# Greeting robot for restaurant doors

**Who needs it, and why**
Restaurants can't spare staff to stand at the door. They want a life-size standing figure on wheels that notices guests, speaks a welcome and leads them in.

**What it does**
- Greets a guest from 2 m away.
- Leads at 0.5 m/s along the magnetic guide strip already on the floor, which can be read from up to 50 mm above.
- Halts for anything within 0.3 m in its way.
- Works 10 hours at a mean of 25 W, and is ready again after 10 hours on the customer's 24 V, 2 A charger (5.5 x 2.1 mm plug). It must not drive while plugged in.

**Where it works**
- Ramps of 1 in 12 and door sills of 10 mm, on dry or freshly mopped floors.
- Rain blows in at the open door.

**Limits**
- Height 1,500 mm, within 20 mm.
- Footprint at most 600 mm wide and 500 mm deep.
- At most 45 kg, so that two people can lift it into a van.

**Safety and handling**
- An emergency stop at least 600 mm above the floor. A 200 N blow on it must neither break it nor tip the robot.
- Stays up under a level push of 70 N at 1,200 mm height.
- When stopped, one person can roll it aside with less than 50 N.
- Batteries are changed on site with hand tools, with the robot standing where it is.

**Making and cost**
- 300 a year.
- Parts and labour: aim for 1,800 dollars.
- We assemble service machines in small series. Tooling must pay back within 600 robots, and final assembly has two fitters.

**Design reasoning**

## What the door and floor ask

I allow 35 kg. A first tally of the pieces comes nearer 39 kg, so each sum below takes whichever mass is worse.

- Ramp: 39 x 9.81 x 0.083 = 32 N, or 1.4 N m at each of two 175 mm wheels.
- Day: 25 W x 10 h = 250 Wh.
- Push: 70 N x 1.2 m = 84 N m. This is the hard one for a light figure.

## A figure without joints

Moving arms would need motors, cables and guards against pinched fingers. The brief asks only for a look, a voice and a lead, so the cost aim settles it: waist, arms and clasped hands are one rigid shell, with the head bonded on. Lit eyes and two loudspeakers do the greeting.

## Standing up inside a skirt

The skirt is 516 mm wide and about 430 mm deep. It curls in at the hem, and everything that touches the floor must stand inside.

| Layout | At the brief's limits | Result |
|---|---|---|
| Two drive wheels, one castor | Even with the motors end to end, the hem lets the axle lie only about 60 mm behind the middle; a backward push of 343 N x 0.06 / 1.2 = 17 N tips it | Out |
| Four castors, rigid drive wheels | At the foot of the ramp the drive wheels hang 112/12 x 158/270 = 5.5 mm in the air | Out |
| Four castors, sprung drive wheels | Wheels droop 15 mm and rise 5.7 mm | Chosen |

The castors sit 135 mm fore and aft. With 23 mm of trail they may touch only 112 mm from the middle, which gives at most 343 x 0.112 / 1.2 = 32 N at the shoulder. So a fixed wheel hangs 3 mm off the floor at each end, 155 mm ahead and 165 mm behind. That raises the forward limit to at most 343 x 0.155 / 1.2 = 44 N. Reaching 70 N takes a foot 245 mm out, about 30 mm beyond the skirt, where guests walk. I keep the floor clear, but the shortfall can topple the figure onto a guest. Skirt and anti-tip wheels must grow outward on all sides, and ballast go in low down: even at 45 kg the lines from wheel to wheel must run over 84 / 441 = 0.19 m from the middle. Whether that fits into 600 x 500 mm has still to be worked out, with the lean before the wheels land, the lift of the wheel springs, hard braking, ramps and sills.

## Keeping two tyres on the floor

Each gearmotor hangs in a folded 3 mm steel arm. Its 10 mm pin runs along the way of travel. With a pin across the robot, 66 N of tyre grip acting 100 mm below it on a 172 mm arm would take 38 N off the tyre in one direction. Both pins share one block, so the wheels stay parallel.

The spring gives 3.4 N/mm x 28 mm = 95 N. At the tyre that is 95 x 118/172 = 65 N; the weight of arm, motor and wheel brings it to about 94 N. Two tyres grip with about 188 x 0.7 = 132 N on a dry floor.

## Drive and brakes

| Per wheel | Needed | Available |
|---|---|---|
| Ramp torque | 1.4 N m | 0.191 x 50 x 0.84 = 8 N m |
| Holding on the ramp | 1.4 N m | 0.1 x 50 = 5 N m, spring brake |
| Speed | 0.5 m/s | 60 rpm x 0.55 m = 0.55 m/s |

At the 12 N m peak the key carries 12,000 / 7.5 = 1,600 N on 11 x 2 mm of aluminium hub: 73 MPa, well inside 6061-T6. The gearhead's bearings carry the wheel 32 mm outside its face; the supplier must confirm that load.

## Batteries, stop and rolling by hand

Two sealed lead batteries of 12 V, 20 Ah hold 480 Wh. Lithium would be lighter, but the cost aim rules it out, and weight low down helps the figure stand. A second pair would add 11.8 kg and break the 45 kg limit.

Main switch, stop button and a break contact in the charging socket lie in series with the drive relays and brakes. Any of them cuts the drive and applies the brakes. A held button on the back is fed ahead of all three and lifts the brakes, so staff can roll a stopped robot.

The stop button sits on the back, 774 mm up, in a pod that tilts it 17 degrees from vertical. The line of a blow meets the floor 84 mm ahead of the middle, inside the castors.

Four ultrasonic sensors with a 2.5 m range look ahead and behind. Wedges aim them level on the sloping skirt. A strip sensor hangs 35 mm above the floor at each end.

## Pieces, materials and processes

Hand laminating the shell would eat the fitters' time, and an injection tool for a figure this tall would never pay back in 600 robots. Rotational moulding needs only a simple hollow mould. It asks for an even 4 mm wall, soft corners, and reliefs with draft back to the parting between front and back.

| Pieces | Material | Process |
|---|---|---|
| Body and head shells | PA6 | rotomoulded, routed, painted |
| Visor | acrylic | heat-formed, trimmed |
| Eye mask; stop pod | ABS; ASA | injection moulded in small tools |
| Base plate, 6 mm | steel S235 | laser-cut, painted |
| Swing arms, tray, brackets, battery stops | steel S235 | laser-cut, bent, zinc plated |
| Pivot block | aluminium 6061 | sawn, milled |
| Hubs, grille rings, mouth bezel, posts, stop rings, hatch spacers | aluminium 6061 | turned |
| Pivot pins; spring guides | stainless 303; free-cutting steel | turned |
| Rear hatch | aluminium 5052 | cut, rolled |
| Switch panel | stainless 304 | laser-cut |
| Neck tube; sensor wedges | PVC | turned; sawn |
| Battery clamps | steel S235 | laser-cut, zinc plated |
| Wheel springs | spring steel | coiled |
| Eye and controller boards | FR4 | etched, soldered |
| Seals, gaskets, battery mats and pads | EPDM, foam | cut from sheet |

Bought: gearmotors with brakes, drivers, castors, tyres, batteries, sensors, loudspeakers and controls.

## Cables, assembly and battery change

Motor cables rise through grommets in the tray, with slack for the arms. Most of the figure's leads run in two looms, left and right of the hatch, under straps that reopen. Each of the figure's leads has a plug at the controller, so the shell lifts off.

The chassis is built and tested first. Then the finished figure is lowered over it; the base plate passes the hem with 5 mm to spare. Four bolts from below hold the figure.

To change a battery, staff remove the hatch's six screws, the battery's leads and two wing screws. The battery lifts 250 mm and leaves through the 210 x 260 mm opening.

## Check against the brief

| Target | Verdict |
|---|---|
| Height 1,500 mm | Met: 1,497 mm |
| Footprint 600 x 500 mm | Met as drawn: 516 x about 430 mm; open for the larger skirt |
| 45 kg | Met: 35 kg allowed, 39 kg by the tally; to be weighed again with ballast and larger skirt |
| Greet at 2 m, halt at 0.3 m | To be tested, with the control program |
| 0.5 m/s on the strip | Speed met, 0.55 m/s; sensor height met, 35 mm |
| 10 hours | Met: 52% of the charge |
| Recharge in 10 hours | To be tested; 250 Wh / 48 W = 5.2 h before losses and tapering |
| No driving while plugged in | Met by the socket's contact |
| Ramp 1 in 12 | Not surely met: 5.5 mm of wheel travel needed at the crest, 5.7 mm available, and tolerances of castors and folded arms can use up the difference. Reversing on the crest needs 6.6 mm, so it can lift a castor by nearly 2 mm while the castors swing round. The spring guides' steps must sit higher, to allow for both |
| Sill 10 mm | Dry: to be tested, an estimated 95 to 110 N against 132 N of grip. Damp: missed, about 6 mm; at any load a driven tyre needs a grip of over √(87.5² - 77.5²) / 77.5 = 0.52 to climb, so it must be of a rubber that keeps this on a mopped floor, to be tested. For the castors' climb, stronger wheel springs must shift weight from castors to tyres, their force worked out with the ballast |
| Rain | To be tested; most openings are sealed, but the louvre vent, the microphone's sound hole and the skirt's underside stay open |
| Stop, 600 mm up, 200 N | Height met, 774 mm; tipping met, the blow's line falls inside the castors; strength to be tested, about 24 MPa in the pod's roof |
| 70 N push at 1,200 mm | Missed: at best 44 N forward, slightly less on a diagonal |
| Rolled aside under 50 N | Brakes lifted: to be tested; estimate 25 N. Without charged batteries: missed, 114 N |
| Battery change | By layout, the 181 x 167 mm battery passes the 210 x 260 mm opening; lifting out the front one, 5.9 kg about 320 mm inside the hatch, is to be tried |
| 1,800 dollars | Not costed; the rigid figure, lead batteries and rotomoulding serve it, but parts and labour must be priced before release |
| Tooling and two fitters | Not costed; simple moulds and a bench-built chassis serve them. Tool prices spread over 600 robots, and the fitters' hours, have to be worked out |

Other trade-offs: there is no bumper, so contact is sensed only from motor current; a soft contact edge round the hem must open the stop circuit. Down a ramp at 45 kg, 114 N of braking less a pull of 45 x 9.81 x 0.083 = 37 N leave 77 N. The robot then takes 45 x 0.55² / (2 x 77) = 0.09 m to stop once the brakes bite, and more if the tyres slip on a mopped floor, so how far the edge gives has to be worked out with the larger skirt. There is no drop sensor, so the robot must keep to its strip, and the control program, which isn't in the model, must halt it as soon as the leading strip sensor loses that: the sensor's output then falls to 0 V. The brake release needs charged batteries in place; without them the brakes hold 2 x 5 / 0.0875 = 114 N, so they need a hand lever too. They lie under the tray, between the batteries, and how staff reach a lever there has to be worked out. Reaching the eye board means cutting the visor's sealant.

The model that follows doesn't yet have the larger skirt with its anti-tip wheels and ballast, the stronger wheel springs, the higher guide steps, a tyre rubber proven on mopped floors, the contact edge or the hand lever, and they all hold up its release.

design.py (build123d, millimetres) builds the pieces and their assembly, and ends with product, the parts list, where each made piece names the folder of its shop programs. Its other words: bodies: what moves as one, the first standing still; joins: how the copies of a body hold; joints: a tree, each at 0 in the pose drawn; holds_by: the pair that keeps a setting, or hand, or load; stops: copies that meet at the end of a range; rolls: how it runs on the floor; springs: their two ends; cables: drawn only; order: each copy with the way it comes from, and how far; show: about six seconds of the product at work; along: threaded on before the wire is fixed; in_place: wound, tied or threaded where it sits; yearly: how many are made in a year; spec: the ratings, loads, sizes and flows of such a product; drives: what moves each axis. Part 1 of 4:

FILE: design.py
import functools
import math
from bisect import bisect
from itertools import accumulate

from build123d import *


# ---------------------------------------------------------------- The figure: it faces -y, and its mould parts on y = 0
WALL = 4
HEM_Z, NECK_Z, TRIM_STOCK = 36, 1240, 8
NECK_R, NECK_BORE, NECK_PLAY = 49, 92, 0.2  # the bore is routed 1 mm a side into the moulded wall
NECK_LAP, NECK_COLLAR, NECK_PASSAGE, NECK_LEAD, NECK_SCREW_Z, NECK_TURNS = 15, 3, 80, 1, 8, (0, 110, 250)  # uneven turns, so the head fits one way only
# The floor stays as a rim inside the hem. The corners of a quarter of its opening, and their radius
HEM_OPENING, HEM_CORNER = [(66, 192.5), (102, 188), (137.5, 178.5), (214, 87)], 40
# Skirt and trunk: height, half width, depth in front, depth behind, fullness (2 is an ellipse)
TRUNK = [(20, 236, 191, 191, 2.8), (60, 252, 206, 206, 2.8), (120, 258, 214, 214, 2.8), (220, 251, 215, 215, 2.8), (350, 234, 203, 203, 2.75),
         (500, 210, 181, 183, 2.65), (640, 181, 155, 156, 2.55), (740, 153, 133, 131, 2.45), (820, 128, 113, 108, 2.4), (880, 118, 101, 93, 2.35),
         (940, 120, 98, 87, 2.35), (1010, 128, 100, 90, 2.4), (1080, 138, 102, 92, 2.5), (1130, 144, 94, 85, 2.4), (1170, 148, 73, 71, 2.3),
         (1200, 148, 49, 53, 2.2), (1260, 144, 18, 22, 2.1)]
SHOULDER_Z, SHOULDER_FALL, SHOULDER_ROUND = 1211, 0.09, 28
BUST_AT, BUST_SIZE, BUST_TAPER = (0, -56, 1054), (112, 88, 114), 0.2
BELT_Z, BELT_HIGH, BELT_PROUD = 911, 34, 5
SHOULDER, ELBOW, ARM_R, ELBOW_R, ARM_DEEP = (157, -3, 1110), (155, -15, 874), 42, 42, 1.15
SLEEVE_AT, SLEEVE_SIZE, SLEEVE_HEM = (147, -2, 1106), (62, 58, 90), 1073
RIGHT_CUFF, LEFT_CUFF, CUFF_R = (-59, -123, 775), (69, -119, 778), 33
HAND_AT, HAND_SIZE, HAND_WAY, LEFT_FINGERS = (-9, -152, 730), (68, 41, 30), (72, -30, -66), (20, -134, 722)
FINGER_PITCH, FINGER_GROOVE = 18, 3.2
THUMB, THUMB_R = [(-22, -146, 761), (10, -156, 763), (33, -160, 744)], 15
# Flat seats: centre, upward tilt of the face, half length of the straight part, radius round it
CHEST_SEAT = ((0, -85, 1157), 49, 0, 44)
BELLY_SEAT = ((0, -108, 840), 12, 0, 44)
VENT_SEAT = ((0, 89, 1115), 170, 0, 24)
POD_SEAT = ((0, 128.5, 743), 167, 0, 66)
PANEL_SEAT = ((0, 150, 650), 167, 53, 31)
HATCH_SEAT, HATCH_W, HATCH_H, HATCH_BOW = ((0, 195, 385), 172.5), 250, 300, 380  # this seat is bowed across, to that radius
# The body is lofted through rings: up to each height, in steps of
LOFT_STEPS = [(HEM_Z, 0), (130, 16), (170, 20), (250, 13), (520, 30), (620, 12), (650, 7.5), (662, 4), (690, 2), (772, 3.4), (802, 2.3), (820, 3.6), (880, 5), (944, 4), (1054, 8), (1062, 4), (1082, 2.5), (1090, 4), (1174, 6), (1192, 3), (1216, 1.6), (1228, 3), (NECK_Z + TRIM_STOCK, 5)]
LOFT_STRIPS, STRIP_POINTS, FAIRED = 14, 12, (660, 1090)

# ---------------------------------------------------------------- Head, about the middle of the skull
HEAD_Z, HEAD_R, CROWN, CHIN, NECK_FILLET = 1386, 114, 111, 135, 8
EAR_RING, EAR_DOME, EAR_BLEND = (84, 66, 30), (88, 48, 54), 22  # centre along x, radius, height along x; and the fillet between them
VISOR_T, VISOR_GAP, VISOR_CORNER, BEAD_SUNK = 2, 0.6, 17, 0.2
VISOR_TOP, VISOR_SIDE, VISOR_BOTTOM = (92, 40, 43), (95, 0), (88, -54, -61)  # corner x and z, and z in the middle
MASK_DEEP, MASK_WALL, MASK_FLOOR, MASK_ROOM, MASK_RIM, MASK_FILLET, DRAFT = 4.5, 1.8, 66, 2.4, 2.3, 1, 1
MASK_SCREWS = [(side * x, z) for side in (-1, 1) for x, z in ((90.5, 10), (45, -47))]
PEG_D, PEG_END, SPRUE_TAPER = 3.6, 49, 1
WELL_W, WELL_H, WELL_Z, WELL_R = 154, 58, -2, 11
EYE_X, EYE_TOP, EYE_APEX, EYE_STEP, EYE_DOTS = 48, 5, 4.5, 5.4, 4
EYE_LEDS = [(eye * EYE_X + leg * (EYE_APEX + k * EYE_STEP), EYE_TOP - k * EYE_STEP) for eye in (-1, 1) for leg in (-1, 1) for k in range(EYE_DOTS)[::leg]]
EYE_BOARD, EYE_BOSS, EYE_SOCKET, EYE_WINDOW = (148, 48), 3.4, (0, -14), (14, 12)
EYE_SCREWS = [(side * x, z) for side in (-1, 1) for x, z in ((70, 16), (48, -20))]
LED_PITCH, LED_HOLE, EYE_PILOT, BOARD_T = 2.54, 0.9, 1.7, 1.6  # the pilot is for tapping screws 2.2
MOUTH_TURN, MOUTH_D, MOUTH_RIM, MOUTH_HOLE, MOUTH_L, SOUND_HOLE, MIC_D, MIC_L = 43, 12, 1, 10, 8, 3, 6, 5
SCARF_TOP, SCARF_FRONT, SCARF_SIDE, SCARF_T, SCARF_FOLDS = 1259, 1190, 1209, 3.5, 4

# ---------------------------------------------------------------- Fittings in the shell
RING_D, RING_H, RING_EDGE, RING_CREST, RING_OPEN, RING_LIP, RING_PCD = 85, 7, 3, 67, 63, 0.8, 76.5
RING_SCREW_HOLE, RING_SINK_D, RING_SINK = 3.4, 6, 4.5
MESH_D, MESH_CROWN = 60, 2
SPEAKER_D, SPEAKER_RIM, SPEAKER_HOLE, SPEAKER_DEEP, MESH_T = 68, 1.5, 62, 33, 0.8
GASKET_T, GASKET_SQUEEZED = 1.5, 1
RING_RECESS = (SPEAKER_D + 0.4, GASKET_SQUEEZED + SPEAKER_RIM + MESH_T)  # clamps mesh and loudspeaker on their gasket
INSERT_HOLE, INSERT_L = {3: 4, 4: 5}, 4  # heat-set inserts M3 and M4
SENSOR_X, SENSOR_Z, SENSOR_HEAD, SENSOR_PROUD = 138, 320, 21, 1.5
REAR_SENSOR_X, REAR_SENSOR_Z = 120, 195  # they guard the way back
SENSOR_D, SENSOR_L, SENSOR_HOLE = 18, 42, 18.5  # M18 x 1 sensor barrel
# The skirt faces outward there. Wedges aim each sensor level and toe it in, 8 degrees in front and 13 behind, so that the beams cross close to the skirt
WEDGE_D, WEDGE_WALL, WEDGE_H, WEDGE_ANGLE = 22, 1.8, 7.5, 30
WEDGE_SET, WEDGE_BED = 0.1, 0.25  # allow for the wall's bow under the outer and the inner wedge
SENSOR_SEAL, SENSOR_SEAL_SQUEEZED, SENSOR_NUT = 1, 0.8, (22, 4)  # a seal lies under head and nut
WEDGE_FACE = WEDGE_H - WEDGE_SET
SENSOR_FACE = WEDGE_FACE + SENSOR_SEAL_SQUEEZED
VENT_D, VENT_FLANGE, VENT_DEEP, VENT_WALL, VENT_SLATS, VENT_PITCH = 32, 40, 10, 1.5, 6, 5  # 330 mm2 for the batteries' charging gas
# The stop button is struck from above: its line meets the floor between the castors, so a blow on it can't tip the robot
POD_W, POD_TOP, POD_LOW, POD_FACE, POD_TILT, POD_DRAFT, POD_WALL, POD_ROUND, POD_BUTTON = 66, 42, -44, 62, 60, 3, 3, 7, 35
POD_FLANGE, POD_FLANGE_R, POD_FLANGE_T, POD_SCREWS, POD_GASKET, POD_LEAD_HOLE = (98, 104), 16, 4, (84, 72), (72, 92), 22
POD_FILLET = 2  # where wall and flange meet, outside and inside
STOP_HOLE = 22.3  # IEC 60947-5-1 panel hole
HATCH_R, HATCH_T, HATCH_LAP, SEAL_T, SEAL_SQUEEZED, SEAL_HOLE = 20, 1.5, 20, 3, 1.9, 7.5
HATCH_SCREW_X, HATCH_SCREW_PITCH, HATCH_HOLE, SPACER_D, SPACER_BORE = 115, 115, 5.5, 8, 4.2  # wide holes, since the nylon swells
PANEL, PANEL_T, PANEL_CUT, PANEL_CUT_R, PANEL_SCREWS, PANEL_HOLE = (150, 50), 1.5, (134, 40), 11, (140, 40), 3.8
PANEL_SEAL, PANEL_SEAL_SQUEEZED = 1, 0.8
ROCKER_X, FUSE_X, JACK_X, VOLUME_X, RELEASE_X = 51, 24, 0, -24, -52
FUSE_D, JACK_D, KNOB_LIFT = 12, 12, 5.6  # threaded bushes, and the knob's place on its shaft
JACK_L, JACK_TAG, JACK_TAGS = 14, 4.5, (0, -4, 4)  # tags of the centre pin, the sleeve and the contact that the plug opens
# The figure's leads run in two looms, one on each side of the batteries' way out. Clips with a strap that reopens grip them
CORE_D, LEAD_D, LOOM_D, CLIP_PAD, CLIP_T, CLIP_STRAP, CLIP_W = 2, 3.3, 8, 16, 2.5, 1.2, 6
LOOM_SPOTS = {1: [(120, 350), (120, 510), (52, 725), (0, 835)], -1: [(-120, 350), (-120, 510), (-70, 570)]}  # x and z on the back wall, at most a forearm above the hatch
TRAY_CLIP, STOP_CLIP_Z = (112, 70), 712

# ---------------------------------------------------------------- Chassis
BASE_ROOM, BASE_T = 5, 6  # it passes the hem's opening with that room; one diameter of thread for M6
CASTOR_X, CASTOR_Y = 108, 135  # as far fore and aft as they can swivel inside the hem
CASTOR_D, CASTOR_W, CASTOR_H, CASTOR_TRAIL, CASTOR_HUB = 50, 20, 70, 23, 25  # 50 mm swivel castor
CASTOR_PLATE, CASTOR_HOLES, CASTOR_T, CASTOR_RACE, CASTOR_RACE_H, CASTOR_AXLE = 60, 48, 2, 40, 8, 6
# An anti-tip wheel hangs at each end, the front one as far out as the hem hides it. It lands at 4 degrees of tilt or less, and takes the first 7 mm of a 10 mm sill for the castors.
ANTI_TIP_YS, ANTI_TIP_H, ANTI_TIP_PLATE, ANTI_TIP_HOLES = (-155, 165), 67, (40, 60), (28, 48)  # 50 mm fixed castor
DECK = CASTOR_H + BASE_T
WHEEL_D, WHEEL_W, HUB_D, HUB_LIP_D, HUB_LIP, HUB_WEB, HUB_POCKET = 175, 36, 150, 154, 2, 20, 136
HUB_HOLES, HUB_HOLE_D, HUB_PCD, TYRE_BORE = 6, 25, 88, 144  # the tyre is stretched 4% into the bed between the lips
AXLE_Z = WHEEL_D / 2
GEAR_X, GEAR_SQUARE, GEAR_L, MOTOR_L, GEAR_OFFSET, GEAR_PCD, GEAR_PILOT = 154, 80, 43, 57, 15, 94, 34  # 80 mm square gearhead
BRAKE_D, BRAKE_L = 44, 22  # spring brake on the motor's back
SHAFT_D, SHAFT_COLLAR, SHAFT_STEP, KEY_W, KEY_L, KEYWAY_TO = 15, 18, 14, 5, 16, 9.8  # key DIN 6885 A 5 x 5
MOTOR_RPM, GEAR_RATIO, MOTOR_NM, GEAR_EFFICIENCY = 3000, 50, 0.191, 0.84
WHEEL_X = GEAR_X + SHAFT_STEP
MOTOR_WINDOW, WHEEL_WINDOW = (GEAR_X - GEAR_L - MOTOR_L - 6, 102), (WHEEL_X - 5, 192)  # inner x and length
# Each arm swings about an axis along the way of travel, so driving and braking neither lift its wheel nor dig it in. The tyre droops 15 mm and rises 6.
ARM_T, ARM_HALF, ARM_TOP, ARM_WEB, ARM_END, ARM_FOOT, ARM_CHIN, ARM_DROOP, ARM_RISE = 3, 47, 152, 32, 147, 58, 86, 5, 2
ARM_NOSE, ARM_FACE, ARM_WINDOW, OUTLET_X = 11.5, 86, (34, 48), GEAR_X - GEAR_L - MOTOR_L + 14
PIVOT_X, PIVOT_Z, PIN_D, PIN_FIT, PIN_HEAD, PIN_END, PIN_LEAD, PIN_GROOVE = 14, 100, 10, 0.04, (14, 2), 2.5, 0.8, (8, 1.05)  # groove for DIN 6799
BUSH_D, BUSH_L, BUSH_FLANGE, BUSH_T, END_PLAY = 12, 10, 18, 1, 0.3
BLOCK_L = 2 * (ARM_HALF - BUSH_T - END_PLAY)
BLOCK_W, BLOCK_H, BLOCK_SCREWS, BLOCK_TAP, DOWEL_D, DOWEL_L, DOWEL_DEEP = 50, 40, (32, 64), 12, 5, 14, 10
DOWEL_SLOT = (7, DOWEL_D + 0.03)  # one dowel places the block; the other stands in this slot, and only keeps it from turning
SPRING_X, SPRING_Y, TAB_Z, TAB_INNER, TAB_END, TAB_RISE, TAB_HOLE = 132, 72, 105.5, 117, 88, 12, 12.5
SPRING_D, SPRING_WIRE, SPRING_COILS, SPRING_FREE, SPRING_FITTED = 21, 2, 7, 83, 55  # 95 N: 94 N under each tyre, 70 N at full droop; 194 N stay on the castors
GUIDE_D, GUIDE_STEP, GUIDE_CAP, GUIDE_CAP_T, STOP_RING_FLATS = 10, 15, 24, 3, 17
SPRING_Z = TAB_Z + ARM_T
STOP_RING_H = round(TAB_Z - DECK - (SPRING_X - PIVOT_X + STOP_RING_FLATS / 2) * math.tan(math.radians(ARM_DROOP)), 1)
GUIDE_Z = DECK + STOP_RING_H
GUIDE_SHANK = round(SPRING_Z - GUIDE_Z + (SPRING_X - PIVOT_X + GUIDE_STEP / 2) * math.tan(math.radians(ARM_RISE)), 1)
GUIDE_L = SPRING_Z - GUIDE_Z + SPRING_FITTED + GUIDE_CAP_T
BATTERY, BATTERY_Y, BATTERY_PLAY = (181, 77, 167), 124, 0.5  # 12 V 20 Ah block; it lifts straight up beside the tray, and leaves by the hatch
MAT, MAT_T = (154, 73), 1  # keeps the battery clear of the tips of the castors' bolts
TERMINAL_X, TERMINAL_Y, TERMINAL_H, TERMINAL_TAP, EYE_T = 76, -24, 1, 9, 1  # its M5 terminals, and the eyes on them
BATTERY_FUSE, BATTERY_FUSE_X, LUG_L = (36, 14, 20), 28, 22
ANGLE_T, ANGLE_W, ANGLE_LEG, ANGLE_SCREW = 3, 30, 24, 14
POST_X, POST_Y, POST_FLATS, POST_TAP = 72, 68, 14, 16
CLAMP_T, CLAMP_W, CLAMP_END, CLAMP_INNER, PAD_T, PAD_SQUEEZED = 3, 30, 10, 73, 6, 4
CLAMP_OUTER, CLAMP_Z = BATTERY_Y + BATTERY[1] / 2 + BATTERY_PLAY + POST_FLATS / 2, DECK + MAT_T + BATTERY[2] + PAD_SQUEEZED
TRAY, TRAY_T, TRAY_LIP, GROMMET_X, GROMMET_Y, GROMMET_D, GROMMET_BORE = (320, 168), 2, 16, 45, 66, 20, 15  # the plugs pass the grommets
TRAY_Z = CLAMP_Z - TRAY_T
DRIVER_X, DRIVER, DRIVER_SCREWS, DRIVER_FOOT, DRIVER_TERMINALS = 125, (60, 110, 26), 100, 3, (-36, 16)
BOARD, BOARD_R, STANDOFF_H, STANDOFF_D, SOCKET_ROW = (170, 108), 3, 8, 4.2, 47
BOARD_HOLES = [(x, end * y) for end in (-1, 1) for x, y in ((-79, 48), (0, 37), (79, 48))]
STRIP_SENSOR, STRIP_Y, STRIP_SCREWS = (100, 25, 35), 112, 80  # one leads each way
BRACKET_X, BRACKET_Y, BRACKET_TURN, BRACKET_T, BRACKET_W = 171, 113.5, 40, 3, 36
BRACKET_IN, BRACKET_WEB, BRACKET_OUT, HEM_BOLT_OUT, HEM_BOLT_PITCH = 12, 15, 36, 28, 18
CLINCH = {4: (5.4, 7.9, 2), 5: (6.4, 8.7, 2), 6: (8.7, 11, 4)}  # self-clinching nuts: hole, body, height
EDGE_BREAK, HATCH_BREAK = 0.5, 0.3  # on cut edges that a hand meets
CLEAR = {3: 3.4, 4: 4.5, 5: 5.5, 6: 6.6}
PITCH = {3: 0.5, 4: 0.7, 5: 0.8, 6: 1}
SINK_D, POST_SINK_D = 6.72, 13.44  # countersinks for ISO 10642 M3 and M6
# Sockets on the controller: place, series and ways. Each sensor and loudspeaker has its own, and the stop button's has a series to itself.
SOCKETS = {name: (x, y, kind) for y, row in (
    (SOCKET_ROW, {"J1": (-64, "XT2"), "J15": (-40, "VH7"), "J4": (-17, "MJ2"), "J11": (-5, "PH3"), "J20": (8, "XH4"), "J8": (19, "PH2"), "J7": (29, "XH3"), "J9": (40, "XH2"), "J17": (50, "XH2"), "J19": (64, "XH4")}),
    (SOCKET_ROW - 14, {"J16": (64, "PH4")}),
    (-SOCKET_ROW, {"J2": (-65, "VH2"), "J3": (-52, "VH2"), "J12": (-38, "MF2"), "J5": (-22, "XH6"), "J18": (-3, "XH4"), "J6": (22, "XH6"), "J13": (38, "MF2"), "J14": (51, "PH4"), "J10": (65, "XH4")}),
) for name, (x, kind) in row.items()}
# JST PH, XH and VH, AMASS XT30, Molex Micro-Fit and Mini-Fit Jr: pitch, depth, height with its plug
SOCKET_SIZES = {"PH": (2, 4.5, 8), "XH": (2.5, 5.8, 10), "VH": (3.96, 8.5, 16), "XT": (5, 5.2, 20), "MF": (3, 4.4, 17), "MJ": (5.5, 5.4, 24)}
SOCKET_PIECES = {"XT2": "Battery socket", "VH2": "Power socket", "VH7": "Panel socket", "MJ2": "Stop socket", "MF2": "Brake socket", "PH2": "Microphone socket", "PH4": "Strip socket",
                 "PH3": "Volume socket", "XH2": "Two-way socket", "XH3": "Three-way socket", "XH4": "Four-way socket", "XH6": "Six-way socket"}
POWER_PINS = {"VH": 1.7, "XT": 1.8, "MJ": 1.4}

# ---------------------------------------------------------------- Controls on the back, to their data sheets
EMERGENCY_STOP_D = 22  # threaded body in the hole
EMERGENCY_STOP_COLLAR = 29.5  # collar diameter
EMERGENCY_STOP_COLLAR_H = 11  # collar height
EMERGENCY_STOP_HEAD = 40  # mushroom head diameter
EMERGENCY_STOP_HEAD_H = 19  # head height
EMERGENCY_STOP_RISE = 39  # head's top above the panel, without a key
EMERGENCY_STOP_TRAVEL = 5  # travel to the latch
EMERGENCY_STOP_KEY_D = 0  # lock barrel in the head, 0 for twist release
EMERGENCY_STOP_PANEL = 2  # panel thickness that it is drawn for
EMERGENCY_STOP_MAX_PANEL = 5  # thickest panel
EMERGENCY_STOP_NUT = 29  # fixing ring diameter
EMERGENCY_STOP_NUT_H = 6  # fixing ring height
EMERGENCY_STOP_DEEP = 47  # depth behind the panel's front, without solder tabs
EMERGENCY_STOP_BLOCK_W = 10  # width of one contact block
EMERGENCY_STOP_BLOCK_L = 38  # length of the contact blocks
EMERGENCY_STOP_BLOCKS = 1  # contact blocks side by side
EMERGENCY_STOP_SCREW = 5.5  # head of a terminal screw, turned from behind (0: solder tabs)
EMERGENCY_STOP_TERM_W = 0  # solder tab's width (0: screw terminals)
EMERGENCY_STOP_TERM_T = 0  # solder tab's thickness
EMERGENCY_STOP_TERM_L = 0  # solder tab's length
ROCKER_SWITCH_L = 21  # rim length, in front of the panel
ROCKER_SWITCH_W = 15  # rim width
ROCKER_SWITCH_RIM = 2  # rim thickness
ROCKER_SWITCH_CUT_L = 19.2  # cut-out length
ROCKER_SWITCH_CUT_W = 13  # cut-out width
ROCKER_SWITCH_PANEL_MIN = 0.8  # thinnest panel
ROCKER_SWITCH_PANEL_MAX = 2.5  # thickest panel
ROCKER_SWITCH_DEPTH = 12.5  # body depth behind the panel's front, without the tabs
ROCKER_SWITCH_TILT = 10  # tilt of the rocker to either side
ROCKER_SWITCH_TAB_W = 4.8  # width of the push-on tabs
ROCKER_SWITCH_TAB_L = 7.5  # length of the tabs
ROCKER_SWITCH_TABS = [[0, 0], [7, 0]]  # tabs' places, x and y
POTENTIOMETER_D = 16.5  # body diameter
POTENTIOMETER_DEPTH = 8.5  # body depth behind the panel
POTENTIOMETER_BUSH = 7  # bush thread, major diameter
POTENTIOMETER_BUSH_L = 7  # bush length from the panel's back
POTENTIOMETER_SHAFT = 6  # shaft diameter
POTENTIOMETER_LEN = 15  # shaft's end from the panel's back
POTENTIOMETER_FLATS = []  # flat on a D shaft: thickness left, length
POTENTIOMETER_SPLINES = [18]  # teeth round a splined, split shaft
POTENTIOMETER_SPLINE_L = 7  # length of the splines and the split
POTENTIOMETER_NUT = 10  # nut across flats
POTENTIOMETER_PANEL = 2  # panel thickness for which the nut is drawn
POTENTIOMETER_TAB_Y = 7.8  # locating tab, from the shaft's axis along x
POTENTIOMETER_LUG = 5  # lug spacing
POTENTIOMETER_REACH = 17.5  # lug ends from the shaft's axis
POTENTIOMETER_REAR_LUGS = []  # x of the built-in switch's lugs
CONTROL_KNOB_D = 15  # grip diameter
CONTROL_KNOB_SKIRT = 15  # diameter of the skirt, or of the grip where there is none
CONTROL_KNOB_H = 16  # height
CONTROL_KNOB_SHAFT = 5.5  # bore
CONTROL_KNOB_FLAT = 6.5  # from the flat to the far side of the bore; over SHAFT where there is no flat
CONTROL_KNOB_TEETH = 18  # teeth of the shaft's knurl, 0 for a smooth shaft
CONTROL_KNOB_DEPTH = 13  # how far the shaft enters, from the underside
CONTROL_KNOB_NUT = 12  # diameter of the hollow that covers the shaft's nut
CONTROL_KNOB_NUT_H = 2.5  # depth of that hollow
CONTROL_KNOB_FLUTES = 18  # flutes round the grip
PUSH_BUTTON_BARREL = 12  # barrel thread, major diameter
PUSH_BUTTON_HEAD = 14  # head diameter
PUSH_BUTTON_HEAD_H = 1.5  # head height
PUSH_BUTTON_BUTTON = 9  # button diameter
PUSH_BUTTON_RAISE = 2  # how far the button stands above the head
PUSH_BUTTON_TRAVEL = 1.5  # button travel
PUSH_BUTTON_THREAD_L = 12  # threaded length behind the panel's front
PUSH_BUTTON_DEPTH = 18  # depth behind the panel's front, without the tabs
PUSH_BUTTON_TABS = [[-2.5, 0], [2.5, 0]]  # tabs' places, x and y
PUSH_BUTTON_TAB_L = 5  # tab length
PUSH_BUTTON_NUT = 14  # nut across flats
PUSH_BUTTON_PANEL = 2  # panel thickness for which the nut is drawn
PUSH_BUTTON_RING = []  # diameter of the light ring, on lit sizes

ON_FLOOR, HANGING = (Align.CENTER, Align.CENTER, Align.MIN), (Align.CENTER, Align.CENTER, Align.MAX)
SIDES = (1, -1)  # the robot's left, then its right


# ================================================================ The sculpted skin
def through(rows):
    """A smooth curve through rows of (place, values ...): gives the values at any place."""
    at, steps = [r[0] for r in rows], [b[0] - a[0] for a, b in zip(rows, rows[1:])]
    columns = list(zip(*rows))[1:]
    bends = [[0.0] * len(rows) for _ in columns]
    for v, m in zip(columns, bends):
        for _ in range(40):
            for k, (h, g) in enumerate(zip(steps, steps[1:]), 1):
                m[k] = (6 * ((v[k + 1] - v[k]) / g - (v[k] - v[k - 1]) / h) - h * m[k - 1] - g * m[k + 1]) / (2 * (h + g))

    @functools.cache
    def values(place):
        k = min(max(bisect(at, place) - 1, 0), len(steps) - 1)
        t = (place - at[k]) / steps[k]
        return [(1 - t) * v[k] + t * v[k + 1] - steps[k] ** 2 / 6 * t * (1 - t) * ((2 - t) * m[k] + (1 + t) * m[k + 1]) for v, m in zip(columns, bends)]

    return values


def join(a, b, blend):
    """Two forms, each given as the distance from its skin, run together with a fillet."""
    return min(a, b) - (max(blend - abs(a - b), 0) / blend) ** 3 * blend / 6


def trim(a, b, blend):
    """What two forms have in common, its edge rounded."""
    return -join(-a, -b, blend)


def fade(distance, width):
    """1 inside a line, 0 outside it, with a soft step of that width between."""
    t = min(max(0.5 - distance / width, 0), 1)
    return t * t * (3 - 2 * t)


def share(point, a, b):
    """How far along the way from a to b a point lies: 0 at a, 1 at b."""
    return sum((p - u) * (v - u) for p, u, v in zip(point, a, b)) / math.dist(a, b) ** 2


def limb(point, a, b, ra, rb):
    """A tapered limb from a to b, with round ends."""
    t = min(max(share(point, a, b), 0), 1)
    return math.dist(point, [u + t * (v - u) for u, v in zip(a, b)]) - ra - t * (rb - ra)


def relief(form, x, y, z, a, b, draft=0.12):
    """A form that lies from a to b in front of the parting, filled back to it with draft so that it leaves the mould."""
    middle = a[1] + min(max(share((x, z), a[::2], b[::2]), 0), 1) * (b[1] - a[1])
    return form((x, min(y, middle) + max(y, 0), z)) - draft * max(min(y, 0) - middle, 0)


def pad(x, y, z, size, full=2):
    """A rounded cushion about the origin."""
    level = (abs(x / size[0]) ** full + abs(y / size[1]) ** full + abs(z / size[2]) ** full) ** (1 / full)
    return (level - 1) * (math.hypot(x, y, z) / level if level > 0.01 else min(size))


trunk_at = through(TRUNK)
HAND = Plane(HAND_AT, x_dir=HAND_WAY, z_dir=Vector(HAND_WAY[2], 0, -HAND_WAY[0]).cross(Vector(HAND_WAY)))
HAND_AXES = [tuple(v) for v in (HAND.x_dir, HAND.y_dir, HAND.z_dir)]
HAND_LINE = [tuple(HAND.origin + HAND.x_dir * way * HAND_SIZE[0]) for way in (-1, 1)]


def trunk(x, y, z):
    half, front, back, full = trunk_at(z)
    deep = front if y < 0 else back
    u, v = abs(x) / half, abs(y) / deep
    level = (u ** full + v ** full) ** (1 / full) + 1e-9
    return (level - 1) / (math.hypot((u / level) ** (full - 1) / half, (v / level) ** (full - 1) / deep) + 1e-9)


def off_seat(y, z, seat):
    """How far a point lies in front of a seat's plane, and how far up along it."""
    (_, seat_y, seat_z), tilt = seat[:2]
    c, s = math.cos(math.radians(tilt)), math.sin(math.radians(tilt))
    return (seat_y - y) * c + (z - seat_z) * s, (y - seat_y) * s + (z - seat_z) * c


def flattened(form, x, y, z, seat, blend):
    """The form with a flat seat on it."""
    if abs(z - seat[0][2]) > seat[3] + 56 or abs(x) > 130:
        return form
    out, up = off_seat(y, z, seat)
    return form + (out - form) * fade(math.hypot(max(abs(x) - seat[2], 0), up) - seat[3] - blend / 2, blend) * fade(abs(out) - 40, 30)


def torso(x, y, z):
    """Trunk with bust, seats, belt, shoulders and neck."""
    form = trunk(x, y, z)
    if z < 630 and y > 0:
        out, up = off_seat(y, z, HATCH_SEAT)
        form += (math.hypot(x, out + HATCH_BOW) - HATCH_BOW - form) * fade(abs(x) - HATCH_W / 2 - 30, 70) * fade(abs(up) - HATCH_H / 2 - 35, 70) * fade(50 - y, 60)
    if z > 900 and y < 0:
        high = z - BUST_AT[2]
        bust = pad(x / (1 + BUST_TAPER * math.tanh(high / 60)), min(y - BUST_AT[1], 0.5 * (y - BUST_AT[1])), high, BUST_SIZE)
        form = trim(join(form, bust, 30), off_seat(y, z, CHEST_SEAT)[0] - 1, 36)
    for seat in (CHEST_SEAT, BELLY_SEAT, VENT_SEAT, POD_SEAT, PANEL_SEAT):
        form = flattened(form, x, y, z, seat, 50)
    form -= BELT_PROUD * fade(abs(z - BELT_Z) - BELT_HIGH / 2 - 4, 11)
    form = trim(form, z - SHOULDER_Z + SHOULDER_FALL * math.hypot(x, 30), SHOULDER_ROUND)
    return join(form, max(math.hypot(x, y) - NECK_R, 1150 - z), 26 - 16 * fade(y + 42, 24))


def arms(x, y, z):
    """Upper arms, puffed sleeves, and forearms that end in a cuff."""
    form = relief(lambda p: limb(p, SHOULDER, ELBOW, ARM_R, ELBOW_R), abs(x), y / ARM_DEEP, z, SHOULDER, ELBOW)
    if z > SLEEVE_HEM - 30:
        sleeve = pad(abs(x) - SLEEVE_AT[0], y - SLEEVE_AT[1], z - SLEEVE_AT[2], SLEEVE_SIZE, 2.4)
        form += (min(sleeve, form) - form) * fade(SLEEVE_HEM - 2 - z, 12)
    if z < 980:
        for side, cuff in ((-1, RIGHT_CUFF), (1, LEFT_CUFF)):
            elbow = (side * ELBOW[0], *ELBOW[1:])
            sleeve = lambda p: limb(p, elbow, cuff, ELBOW_R - 2, CUFF_R - 1) + 6 * fade((1 - share(p, elbow, cuff)) * math.dist(elbow, cuff), 9)
            form = join(form, relief(sleeve, x, y, z, elbow, cuff), 14)
    return form


def right_hand(point):
    """The back of the right hand, with three grooves between its fingers."""
    along, across, out = (sum((p - o) * a for p, o, a in zip(point, HAND_AT, axis)) for axis in HAND_AXES)
    groove = (0.5 + 0.5 * math.cos(2 * math.pi * across / FINGER_PITCH)) * fade(abs(across) - 1.5 * FINGER_PITCH, 6) * fade(abs(along - 33) - 28, 22)
    return pad(along, across, out, HAND_SIZE, 2.4) + FINGER_GROOVE * groove


def hands(x, y, z):
    """The right hand and its thumb lie over the left."""
    rod = lambda a, b, r, draft=0.25: relief(lambda p: limb(p, a, b, r, r), x, y, z, a, b, draft)
    form = join(relief(right_hand, x, y, z, *HAND_LINE, 0.25), rod(RIGHT_CUFF, HAND_AT, CUFF_R - 6), 12)
    form = join(form, join(rod(*THUMB[:2], THUMB_R, 0.35), rod(*THUMB[1:], THUMB_R - 1, 0.35), 4), 5)
    return join(form, rod(LEFT_CUFF, LEFT_FINGERS, CUFF_R - 6), 16)


def figure(x, y, z):
    """How far a point lies outside the body's skin."""
    if z < 630:
        return torso(x, y, z)
    limbs = arms(x, y, z)
    if z < 850 and y < 0 and abs(x) < 140:
        limbs = join(limbs, hands(x, y, z), 7)
    form = join(torso(x, y, z), limbs, 22 + 16 * fade(abs(z - 950) - 120, 120))
    return flattened(form, x, y, z, BELLY_SEAT, 12) if z < BELT_Z - BELT_HIGH else form


def onto(x, y, z):
    """The nearest point of the skin at that height, and the way that the skin runs there."""
    for _ in range(40):
        off = figure(x, y, z)
        gx, gy = (figure(x + 0.01, y, z) - off) / 0.01, (figure(x, y + 0.01, z) - off) / 0.01
        slope = math.hypot(gx, gy)
        move = min(max(off / slope, -8), 8)
        x, y = x - move * gx / slope, y - move * gy / slope
        if abs(move) < 0.2:
            break
    return x, y, gy / slope, -gx / slope


def ring(z, step=4):
    """Points round the skin at height z, from the middle of the back; they lie closer in front."""
    points, count = [], LOFT_STRIPS * STRIP_POINTS // 2
    x, y, dx, dy = onto(0, trunk_at(z)[2], z)
    for side in (1, -1):
        line = [(0, y)]
        while side * line[-1][0] >= 0:
            x, y, dx, dy = onto(line[-1][0] + step * dx, y + step * dy, z)
            line.append((x, y))
        y += (line[-2][1] - y) * x / (x - line[-2][0])
        line[-1] = (0, y)
        run = [0, *accumulate(map(math.dist, line, line[1:]))]
        for s in (run[-1] * (k / count + side * 0.15 * math.sin(math.pi * k / count)) for k in range(count)):
            k = bisect(run, s) - 1
            points.append(Vector(*onto(*(a + (s - run[k]) / (run[k + 1] - run[k]) * (b - a) for a, b in zip(line[k], line[k + 1])), z)[:2], z))
    return points


def faired(below, point, above):
    """A point evened out between its neighbours: sharp places soften, smooth ones keep their form."""
    mean = Vector((below.X + 2 * point.X + above.X) / 4, (below.Y + 2 * point.Y + above.Y) / 4, point.Z)
    back = Vector(*onto(*mean)[:2], point.Z) - mean
    return mean + back * fade(back.length - 0.6, 1)


@functools.cache
def body_rings():
    """The body's rings, faired from ring to ring as a modeller sands a master."""
    heights = [a + (b - a) * k / n for (a, _), (b, step) in zip(LOFT_STEPS, LOFT_STEPS[1:]) for n in [round((b - a) / step)] for k in range(n)]
    rings = [ring(z) for z in (*heights, LOFT_STEPS[-1][0])]
    return [[faired(*points) for points in zip(rings[k - 1], rings[k], rings[k + 1])] if FAIRED[0] < rings[k][0].Z < FAIRED[1] else rings[k] for k in range(len(rings))]


def normal(point):
    """The way out of the skin at a point."""
    return Vector(*(figure(*(point + step)) - figure(*(point - step)) for step in ((1.5, 0, 0), (0, 1.5, 0), (0, 0, 1.5)))).normalized()


def inset(rings, depth):
    """The same rings, that far under the skin; the first and the last stay level."""
    level = lambda n: Vector(n.X, n.Y) / (1 - n.Z ** 2)
    return [[p - (normal(p) if 0 < k < len(rings) - 1 else level(normal(p))) * depth for p in points] for k, points in enumerate(rings)]


def lofted(rings):
    """A solid through rings of points, in upright strips that meet without a crease."""
    wires = []
    for points in rings:
        p = lambda j: points[j % len(points)]
        way = lambda j: ((p(j + 1) - p(j - 1)) * 8 - p(j + 2) + p(j - 2)) / 12
        wires.append(Wire([Edge.make_spline([p(j + k) for k in range(STRIP_POINTS + 1)], [way(j), way(j + STRIP_POINTS)], parameters=list(range(STRIP_POINTS + 1)), scale=False)
                           for j in range(0, len(points), STRIP_POINTS)]))
    return Solid.make_loft(wires)


def hollowed(outer, inner):
    """The wall between two lofts that end in the same planes."""
    ends = zip(*(s.faces().filter_by(GeomType.PLANE).sort_by(Axis.Z) for s in (outer, inner)))
    walls = [f for s in (outer, inner) for f in s.faces().filter_by(GeomType.PLANE, reverse=True)]
    return Solid(Shell([*walls, *(Face(o.outer_wire(), [i.outer_wire()]) for o, i in ends)]))


@functools.cache
def body_skin(depth=0):
    """The whole figure up to the neck as a solid, that far under its skin."""
    return lofted(inset(body_rings(), depth) if depth else body_rings())


def crossing(form, near, far):
    """Where a form turns from inside to outside between two places."""
    for _ in range(30):
        near, far = ((near + far) / 2, far) if form((near + far) / 2) < 0 else (near, (near + far) / 2)
    return near


def facing(point, way):
    """A plane at a point that faces that way, with its x level."""
    return Plane(point, x_dir=Vector(0, 0, 1).cross(way), z_dir=way)


def on_skin(x, z, side):
    """The plane that touches the skin there, in front (-1) or behind (1)."""
    point = Vector(x, side * crossing(lambda y: figure(x, side * y, z), 0, 300), z)
    return facing(point, normal(point))


def aimed(place):
    """A skirt sensor's plane there: level, and turned inward by the wedge's angle. The skin falls away along its x."""
    out, angle = place.z_dir, math.radians(WEDGE_ANGLE)
    level = Vector(out.X, out.Y)
    way = level.normalized().rotate(Axis.Z, math.copysign(math.degrees(math.acos(math.cos(angle) / level.length)), out.X * out.Y))
    return Plane(place.origin, x_dir=out - way * math.cos(angle), z_dir=way)


def wall_under(place, points):
    """How far in from a plane on the skin a flat face with these points comes to lie on the hollow wall."""
    return WALL + max(figure(*(point - place.z_dir * WALL)) + WALL for point in points)


def inside_back(x, z):
    """Where a clip's pad lies on the back wall."""
    place = on_skin(x, z, 1)
    corners = [place.from_local_coords((a * CLIP_PAD / 2, b * CLIP_PAD / 2)) for a in SIDES for b in (-1, 0, 1)]
    return facing(place.offset(-wall_under(place, corners)).origin, -place.z_dir)


def on_seat(seat):
    return facing(seat[0], Vector(0, -math.cos(math.radians(seat[1])), math.sin(math.radians(seat[1]))))


def on_face(x, z, depth=0):
    """The plane that touches the front of the skull there, in the head; or of a skull that much smaller."""
    radius, high = HEAD_R - depth, (CROWN if z > 0 else CHIN) - depth
    y = -radius * math.sqrt(1 - (x / radius) ** 2 - (z / high) ** 2)
    return facing((x, y, z), Vector(x / radius ** 2, y / radius ** 2, z / high ** 2).normalized())


def round_neck(z):
    """The screws' places round the neck at that height, from the back."""
    ways = [Vector(math.sin(math.radians(turn)), math.cos(math.radians(turn))) for turn in NECK_TURNS]
    return [facing(way * NECK_R + Vector(0, 0, z), way) for way in ways]


def on_bow(x, y):
    """A place on the hatch's seat, x along its bow from the middle."""
    return Pos(0, y, -HATCH_BOW) * Rot(0, math.degrees(x / HATCH_BOW), 0) * Pos(0, 0, HATCH_BOW)


def folded(corners, t):
    """The section of a folded strip, bent to an inner radius of one thickness; the metal lies left of the way through the corners."""
    points = [Vector(p) for p in corners]
    lefts = [Vector(0, 0, 1).cross(b - a).normalized() for a, b in zip(points, points[1:])]
    others = [p + (a + b) * (t / (1 + a.dot(b))) for p, a, b in zip(points, [lefts[0], *lefts], [*lefts, lefts[-1]])]
    with BuildSketch() as section:
        Polygon(*points, *others[::-1], align=None)
        for p, q, a, b in zip(points[1:], others[1:], lefts, lefts[1:]):
            for corner, radius in zip((p, q) if a.cross(b).Z > 0 else (q, p), (2 * t, t)):
                fillet(section.vertices().sort_by_distance(corner)[0], radius)
    return section.sketch


def turned(*outline):
    """A solid of revolution about z, from its outline of (radius, z)."""
    with BuildPart() as part:
        with BuildSketch(Plane.XZ):
            Polygon(*outline, align=None)
        revolve(axis=Axis.Z)
    return part.part


# ================================================================ Where things sit
CHEST, BELLY, VENT, POD, SWITCHES, HATCH = (on_seat(seat) for seat in (CHEST_SEAT, BELLY_SEAT, VENT_SEAT, POD_SEAT, PANEL_SEAT, HATCH_SEAT))
POD_ROOF = Pos(0, POD_TOP) * Rot(-POD_TILT, 0, 0)  # the sloping face, from its edge on the seat
POD_RIDGE = (POD_ROOF * Pos(0, -POD_FACE)).position
BUTTON = POD_ROOF * Pos(0, -POD_BUTTON) * Rot(0, 0, 90)
STOP = Plane(POD.location * BUTTON)
PANEL_BACK = SWITCHES.offset(PANEL_SEAL_SQUEEZED)
PANEL_FACE = PANEL_BACK.offset(PANEL_T)
SPEAKERS = [seat.offset(GASKET_SQUEEZED) for seat in (CHEST, BELLY)]
SENSOR_SEATS = [on_skin(side * x, z, end) for x, z, end in ((SENSOR_X, SENSOR_Z, -1), (REAR_SENSOR_X, REAR_SENSOR_Z, 1)) for side in SIDES]
SENSORS = [aimed(place) for place in SENSOR_SEATS]
SENSOR_BACKS = [aimed(place).offset(-WEDGE_H - (wall_under(place, [place.from_local_coords((side * WEDGE_D / 2, 0)) for side in SIDES]) + WEDGE_BED) / math.cos(math.radians(WEDGE_ANGLE)))
                for place in SENSOR_SEATS]
HATCH_SPOTS = [(side * HATCH_SCREW_X, k * HATCH_SCREW_PITCH) for side in SIDES for k in (-1, 0, 1)]
HATCH_SCREWS = [Plane(HATCH.location * on_bow(*spot)) for spot in HATCH_SPOTS]
LOOMS = {side: [Plane((side * TRAY_CLIP[0], TRAY_CLIP[1], TRAY_Z + TRAY_T), x_dir=(0, -side, 0)), *(inside_back(*spot) for spot in LOOM_SPOTS[side])] for side in SIDES}
TRAY_CLIPS, WALL_CLIPS, STOP_CLIP = [LOOMS[side][0] for side in SIDES], [clip for side in SIDES for clip in LOOMS[side][1:]], inside_back(0, STOP_CLIP_Z)
RING_SCREWS = [Rot(0, 0, 90 * k) * Pos(RING_PCD / 2, 0) for k in range(4)]
PANEL_CORNERS = [Pos(a * PANEL_SCREWS[0] / 2, b * PANEL_SCREWS[1] / 2) for a in SIDES for b in SIDES]
POD_CORNERS = [Pos(a * POD_SCREWS[0] / 2, b * POD_SCREWS[1] / 2) for a in SIDES for b in SIDES]
FITTING_SCREWS = [seat.location * screw for seat, screws in ((CHEST, RING_SCREWS), (BELLY, RING_SCREWS), (SWITCHES, PANEL_CORNERS), (POD, POD_CORNERS)) for screw in screws]
HEAD_RIM = NECK_Z + NECK_COLLAR - HEAD_Z  # where the head ends, in the head
BODY_SCREWS, HEAD_SCREWS = round_neck(NECK_Z - NECK_SCREW_Z), round_neck(HEAD_RIM + NECK_SCREW_Z)
TUBE_SCREWS = [*round_neck(-NECK_SCREW_Z), *round_neck(NECK_COLLAR + NECK_SCREW_Z)]
MASK_SEATS = [on_face(*spot).offset(-MASK_DEEP) for spot in MASK_SCREWS]
MASK_HEADS = [on_face(*spot).offset(-VISOR_T - 0.1) for spot in MASK_SCREWS]
HEAD = Pos(0, 0, HEAD_Z)
EYES = Plane.XZ.offset(MASK_FLOOR + MASK_WALL + EYE_BOSS)  # the eye board's back, in the head
MOUTH = on_face(0, -CHIN * math.sin(math.radians(MOUTH_TURN)))
CASTORS = [(side * CASTOR_X, end * CASTOR_Y) for end in (-1, 1) for side in SIDES]
CASTOR_BOLTS = [(x + a * CASTOR_HOLES / 2, y + b * CASTOR_HOLES / 2) for x, y in CASTORS for a in SIDES for b in SIDES]
ANTI_TIP_BOLTS = [(a * ANTI_TIP_HOLES[1] / 2, y + b * ANTI_TIP_HOLES[0] / 2) for y in ANTI_TIP_YS for a in SIDES for b in SIDES]
AXLES = [Plane((side * GEAR_X, 0, AXLE_Z), x_dir=(0, side, 0), z_dir=(side, 0, 0)) for side in SIDES]
BLOCK = Plane((0, 0, PIVOT_Z), x_dir=(1, 0, 0), z_dir=(0, -1, 0))
BLOCK_FOOT = Plane.XZ.offset(PIVOT_Z - DECK)  # in the block
PIVOTS = [BLOCK.shift_origin((side * PIVOT_X, 0, PIVOT_Z)) for side in SIDES]
GEAR_BOLTS = [(a * GEAR_PCD / 8 ** 0.5, GEAR_OFFSET + b * GEAR_PCD / 8 ** 0.5) for a in SIDES for b in SIDES]
BLOCK_BOLTS = [(side * BLOCK_SCREWS[0] / 2, end * BLOCK_SCREWS[1] / 2) for end in (-1, 1) for side in SIDES]
DOWELS = [(0, end * BLOCK_SCREWS[1] / 2) for end in (-1, 1)]
SPRINGS = [(side * SPRING_X, SPRING_Y) for side in SIDES]
POSTS = [(side * POST_X, end * POST_Y) for end in (-1, 1) for side in SIDES]
BATTERIES = [Location((0, end * BATTERY_Y, DECK), (0, 0, 90 - 90 * end)) for end in (-1, 1)]  # front, then rear: their terminals face the tray
PLUS, MINUS = ([place * Pos(way * TERMINAL_X, TERMINAL_Y, MAT_T + BATTERY[2] + TERMINAL_H) for place in BATTERIES] for way in (-1, 1))
ANGLES = [place * Rot(0, 0, turn) * Pos(size / 2 + BATTERY_PLAY, 0) for place in BATTERIES for turn, size in ((0, BATTERY[0]), (180, BATTERY[0]), (270, BATTERY[1]))]
CLAMP_BOLTS = [(round(p.X, 1), round(p.Y, 1)) for p in ((place * Pos(ANGLE_SCREW, 0)).position for place in ANGLES)]
BATTERY_POSTS, CLAMP_NUTS = ([(0, end * y) for end in (-1, 1)] for y in (CLAMP_OUTER, CLAMP_INNER))
STRIP_BOLTS = [(side * STRIP_SCREWS / 2, end * STRIP_Y) for end in (-1, 1) for side in SIDES]
BASE_GROMMETS = [(GROMMET_X, end * GROMMET_Y) for end in (-1, 1)]
TRAY_GROMMETS = [*BASE_GROMMETS, (-GROMMET_X, -GROMMET_Y)]
DRIVER_BOLTS = [(side * DRIVER_X, end * DRIVER_SCREWS / 2) for side in SIDES for end in SIDES]
BRACKET_SIGNS = [(1, 1), (-1, -1), (-1, 1), (1, -1)]
BRACKETS = [Location((a * BRACKET_X, b * BRACKET_Y, DECK), (0, 0, b * (90 - a * (90 - BRACKET_TURN)))) for a, b in BRACKET_SIGNS]
HEM_SPOTS = [Pos(HEM_BOLT_OUT, side * HEM_BOLT_PITCH / 2, HEM_Z + WALL + BRACKET_T - DECK) for side in SIDES]  # on top of a bracket's foot
HEM_BOLTS = [place * spot * Pos(0, 0, -BRACKET_T - WALL) * Rot(180, 0, 0) for place in BRACKETS for spot in HEM_SPOTS]
BASE_TAPS = {6: CASTOR_BOLTS + ANTI_TIP_BOLTS, 5: CLAMP_BOLTS, 4: STRIP_BOLTS}
TRAY_TOP, BOARD_Z = TRAY_Z + TRAY_T, TRAY_Z + STANDOFF_H
PIN_L = 2 * (ARM_HALF + ARM_T + END_PLAY)  # from the head to the groove

# ================================================================ Shell
def make_body_shell():
    """Skirt, trunk, arms and hands in one wall."""
    with BuildPart() as body:
        add(hollowed(body_skin(), body_skin(WALL)))
        with BuildSketch(Plane.XY.offset(HEM_Z)):  # the floor
            Polygon(*((p.X, p.Y) for p in inset(body_rings()[:2], 1)[0][::-1]), align=None)
        extrude(amount=WALL)
        with BuildSketch(Plane.XY.offset(HEM_Z + WALL)):  # it is routed open, and its rim stays for the brackets' bolts
            add(hem_opening())
        extrude(amount=2 * WALL, both=True, mode=Mode.SUBTRACT)
        with Locations((0, 0, NECK_Z)):  # the neck is trimmed open and bored
            Box(600, 600, 100, align=ON_FLOOR, mode=Mode.SUBTRACT)
            Cylinder(NECK_BORE / 2, NECK_LAP + 1, align=HANGING, mode=Mode.SUBTRACT)
        with BuildPart(mode=Mode.SUBTRACT):
            with BuildSketch(Plane.XZ):  # openings for the hatch and the switch panel
                add([hatch_opening(), panel_opening()])
            extrude(amount=-300)
            for place, d in shell_holes():
                with Locations(place):
                    Cylinder(d / 2, 5 * WALL)
            with Locations(*SENSORS):
                Cylinder(SENSOR_HOLE / 2, SENSOR_L)
        with Locations(*(place.offset(1) for place in BODY_SCREWS)):  # the countersinks run out clear of the curved skin
            CounterSinkHole(CLEAR[3] / 2, SINK_D / 2 + 1, 2 * WALL, 90)
    return body.part


def hem_opening():
    with BuildSketch() as outline:
        Polygon(*((a * x, b * y) for a, b in ((1, 1), (-1, 1), (-1, -1), (1, -1)) for x, y in HEM_OPENING[::-a * b]), align=None)
        fillet(outline.vertices(), HEM_CORNER)
    return outline.sketch


def shell_holes():
    """The round holes that stand square to the wall: each one's place and diameter."""
    return [*((seat.location, SPEAKER_HOLE) for seat in (CHEST, BELLY)), (POD.location, POD_LEAD_HOLE), (VENT.location, VENT_D),
            *((place, INSERT_HOLE[3]) for place in FITTING_SCREWS), *((place.location, INSERT_HOLE[4]) for place in HATCH_SCREWS), *((place, CLEAR[5]) for place in HEM_BOLTS)]


def egg_section(radius, above, below, depth):
    """Half the section of an egg about y, that far under its skin."""
    points = []
    for k in range(-10, 11):
        c, s, high = math.cos(k * math.pi / 20), math.sin(k * math.pi / 20), above if k > 0 else below
        points.append(Vector(radius * c, high * s) - Vector(c / radius, s / high).normalized() * depth)
    with BuildSketch() as section:
        with BuildLine():
            add(Edge.make_spline(points, [Vector(points[1].X, 0), Vector(-points[-2].X, 0)], parameters=list(range(len(points))), scale=False))
            Line(points[-1], points[0])
        make_face()
    return section.sketch


def egg(radius, above, below, depth=0):
    with BuildPart() as part:
        with BuildSketch(Plane.YZ):
            add(egg_section(radius, above, below, depth))
        revolve(axis=Axis.Z)
    return part.part


def skull(depth):
    return egg(HEAD_R, CROWN, CHIN, depth)


def ear(depth):
    """Ring and dome about z, run together."""
    with BuildPart() as part:
        with BuildSketch(Plane.YZ) as section:
            for centre, radius, high in (EAR_RING, EAR_DOME):
                with Locations((0, centre)):
                    add(egg_section(radius, high, EAR_RING[2], depth))
            fillet(section.vertices().sort_by(Axis.X)[-1], EAR_BLEND + depth)
        revolve(axis=Axis.Z)
    return part.part


def face_recess(depth):
    """The seat of mask and visor, grown by that depth. Its wall runs from the middle of the skull past the visor's inner edge."""
    rim = [on_face(*tuple(edge @ (k / 8))[:2], VISOR_T).origin for edge in visor_outline().wire().order_edges() for k in range(8)]
    rays = [p + (after - before).cross(p).normalized() * depth for before, p, after in zip(rim[-1:] + rim, rim, rim[1:] + rim)]
    with BuildPart() as recess:
        for y in (HEAD_R / 4, HEAD_R + WALL):
            with BuildSketch(Plane.XZ.offset(y)):
                with BuildLine():
                    Spline(*((ray.X * y / -ray.Y, ray.Z * y / -ray.Y) for ray in rays), periodic=True)
                make_face()
        loft()
        add(skull(MASK_DEEP + depth), mode=Mode.SUBTRACT)
        if depth:
            fillet(recess.faces().filter_by(GeomType.REVOLUTION).edges(), depth)
    return recess.part


def head_skin(depth=0):
    """Skull, neck, ears and the face's recess as a solid, that far under the skin; the neck runs on past its trim line."""
    with BuildPart() as head:
        add(skull(depth))
        with Locations((0, 0, HEAD_RIM - TRIM_STOCK + depth)):
            Cylinder(NECK_R - depth, 60, rotation=(0, 0, 90), align=ON_FLOOR)
        fillet(head.edges().filter_by(lambda e: e.is_closed).sort_by(Axis.Z)[1], NECK_FILLET + depth)
        with Locations(*(Plane((0, 0, 0), x_dir=(0, 0, -side), z_dir=(side, 0, 0)) for side in SIDES)):
            add(ear(depth))
        add(face_recess(depth), mode=Mode.SUBTRACT)
    return head.part


def visor_outline(inward=0):
    (top_x, top_z, crest), (side_x, side_z), (low_x, low_z, dip) = VISOR_TOP, VISOR_SIDE, VISOR_BOTTOM
    top, side, low = (top_x - inward, top_z - inward), (side_x - inward, side_z), (low_x - inward, low_z + inward)
    other = lambda point: (-point[0], point[1])
    with BuildSketch() as outline:
        with BuildLine():
            ThreePointArc(top, (0, crest - inward), other(top))
            ThreePointArc(other(top), other(side), other(low))
            ThreePointArc(other(low), (0, dip + inward), low)
            ThreePointArc(low, side, top)
        make_face()
        fillet(outline.vertices(), VISOR_CORNER - inward)
    return outline.sketch


def face_opening():
    """Passes the mask's well and the fillet at its root, and leaves a land all round it."""
    with BuildSketch() as outline:
        with Locations((0, WELL_Z)):
            RectangleRounded(WELL_W + 2 * (MASK_WALL + MASK_ROOM), WELL_H + 2 * (MASK_WALL + MASK_ROOM), WELL_R + MASK_WALL + MASK_ROOM)
    return outline.sketch


def make_head_shell():
    with BuildPart() as head:
        add(head_skin())
        add(head_skin(WALL), mode=Mode.SUBTRACT)
        split(bisect_by=Plane.XY.offset(HEAD_RIM))
        with Locations((0, 0, HEAD_RIM)):
            Cylinder(NECK_BORE / 2, NECK_LAP + 1, align=ON_FLOOR, mode=Mode.SUBTRACT)
        with Locations(*HEAD_SCREWS):
            CounterSinkHole(CLEAR[3] / 2, SINK_D / 2, 2 * WALL, 90)
        with BuildSketch(Plane.XZ):
            add(face_opening())
        extrude(amount=2 * HEAD_R, mode=Mode.SUBTRACT)
        with Locations(*MASK_SEATS):
            Cylinder(INSERT_HOLE[3] / 2, 3 * WALL, mode=Mode.SUBTRACT)
        with Locations(MOUTH):
            Cylinder(MOUTH_HOLE / 2, 4 * WALL, mode=Mode.SUBTRACT)
    return head.part


def make_visor():
    with BuildPart() as visor:
        add(skull(0))
        add(skull(VISOR_T), mode=Mode.SUBTRACT)
        with BuildSketch(Plane.XZ):
            add(visor_outline(VISOR_GAP))
        extrude(amount=2 * HEAD_R, mode=Mode.INTERSECT)
    return visor.part


def make_visor_seal():
    """A bead of sealant fills the seam all round the visor, so that no rain runs into the head."""
    rim = visor_outline(VISOR_GAP).wire()
    with BuildPart() as bead:
        for run in visor_outline().wire().order_edges():
            for wall in (run @ (k / 8) for k in range(9)):
                edge, = rim.intersect(Edge.make_line((0, 0), wall)).vertices()
                foot, inner, outer = (on_face(spot.X, spot.Y, depth).origin for spot, depth in ((wall, VISOR_T), (edge, VISOR_T), (edge, BEAD_SUNK)))
                across = Plane((0, 0, 0), x_dir=(0, 1, 0), z_dir=(wall.Y, 0, -wall.X))
                with BuildSketch(across):
                    Polygon(*(tuple(across.to_local_coords(p))[:2] for p in (foot, inner, outer, foot + foot.normalized() * (VISOR_T - BEAD_SUNK))), align=None)
            loft()
    return bead.part


def well(grown, floor):
    """The drafted room in front of the eyes."""
    with BuildPart() as room:
        with BuildSketch(Plane.XZ.offset(floor)):
            with Locations((0, WELL_Z)):
                RectangleRounded(WELL_W + 2 * grown, WELL_H + 2 * grown, WELL_R + grown)
        extrude(amount=HEAD_R - MASK_FLOOR, taper=-DRAFT)
        fillet(room.edges().group_by(Axis.Y)[-1], MASK_FILLET + grown)
    return room.part


def sunk_skull(depth, grown):
    """The skull at that depth, with the well sunk into it and its mouth rounded: the mask's front, or grown by a wall, its back."""
    with BuildPart() as form:
        add(skull(depth))
        add(well(grown, MASK_FLOOR + MASK_WALL - grown), mode=Mode.SUBTRACT)
        fillet(form.edges(Select.NEW), MASK_FILLET + MASK_WALL - grown)
    return form.part


def sprue(length):
    """Widest at the mask, so that it leaves the mould with it."""
    with BuildPart() as cone:
        with Locations(Plane((0, -MASK_FLOOR, 0), z_dir=(0, 1, 0))):
            Cone(PEG_D / 2, PEG_D / 2 - length * math.tan(math.radians(SPRUE_TAPER)), length, align=ON_FLOOR)
    return cone.part


def make_eye_mask(drilled=True):
    """Is screwed to the land in the face's recess, backs the visor, and carries the eye board in a well, where it is changed from the front"""
    with BuildPart() as mask:
        for y, inward in ((PEG_END - 5, MASK_RIM), (HEAD_R, MASK_RIM + 0.8)):  # the rim has draft
            with BuildSketch(Plane.XZ.offset(y)):
                add(visor_outline(inward))
        loft()
        add(sunk_skull(VISOR_T + 0.05, 0), mode=Mode.INTERSECT)
        add(sunk_skull(MASK_DEEP, MASK_WALL), mode=Mode.SUBTRACT)
        add(sprue(MASK_FLOOR - PEG_END))  # its stub stays, out of sight
        if drilled:
            with Locations(*MASK_HEADS):
                CounterSinkHole(CLEAR[3] / 2, SINK_D / 2, WALL, 90)
        with Locations(EYES):
            with Locations(*EYE_SCREWS):
                Cone(2.9, 2.7, EYE_BOSS, align=HANGING)
                Cylinder(EYE_PILOT / 2, EYE_BOSS + 2 * MASK_WALL, align=HANGING, mode=Mode.SUBTRACT)
        with BuildSketch(EYES):  # window for the board's socket
            with Locations(EYE_SOCKET):
                RectangleRounded(*EYE_WINDOW, 2)
        extrude(amount=-EYE_BOSS - 2 * MASK_WALL, taper=DRAFT, mode=Mode.SUBTRACT)
    return mask.part


def make_eye_board():
    with BuildPart() as board:
        with BuildSketch():
            RectangleRounded(*EYE_BOARD, BOARD_R)
            with Locations(*EYE_SCREWS):
                Circle(1.35, mode=Mode.SUBTRACT)
            with Locations(*EYE_LEDS):
                with GridLocations(LED_PITCH, 0, 2, 1):
                    Circle(LED_HOLE / 2, mode=Mode.SUBTRACT)
        extrude(amount=BOARD_T)
    return board.part


def make_mouth_bezel():
    """Holds the microphone behind a sound hole."""
    shank = MOUTH_HOLE / 2 - 0.05
    with BuildPart() as bezel:
        add(turned((0, MOUTH_RIM), (MOUTH_D / 2 - 0.5, MOUTH_RIM), (MOUTH_D / 2, MOUTH_RIM - 0.5), (MOUTH_D / 2, 0), (shank, 0), (shank, 0.5 - MOUTH_L), (shank - 0.5, -MOUTH_L), (0, -MOUTH_L)))
        with Locations((0, 0, -MOUTH_L)):
            Cylinder(MIC_D / 2 + 0.05, MOUTH_L - 1, align=ON_FLOOR, mode=Mode.SUBTRACT)
        Hole(SOUND_HOLE / 2)
    return bezel.part
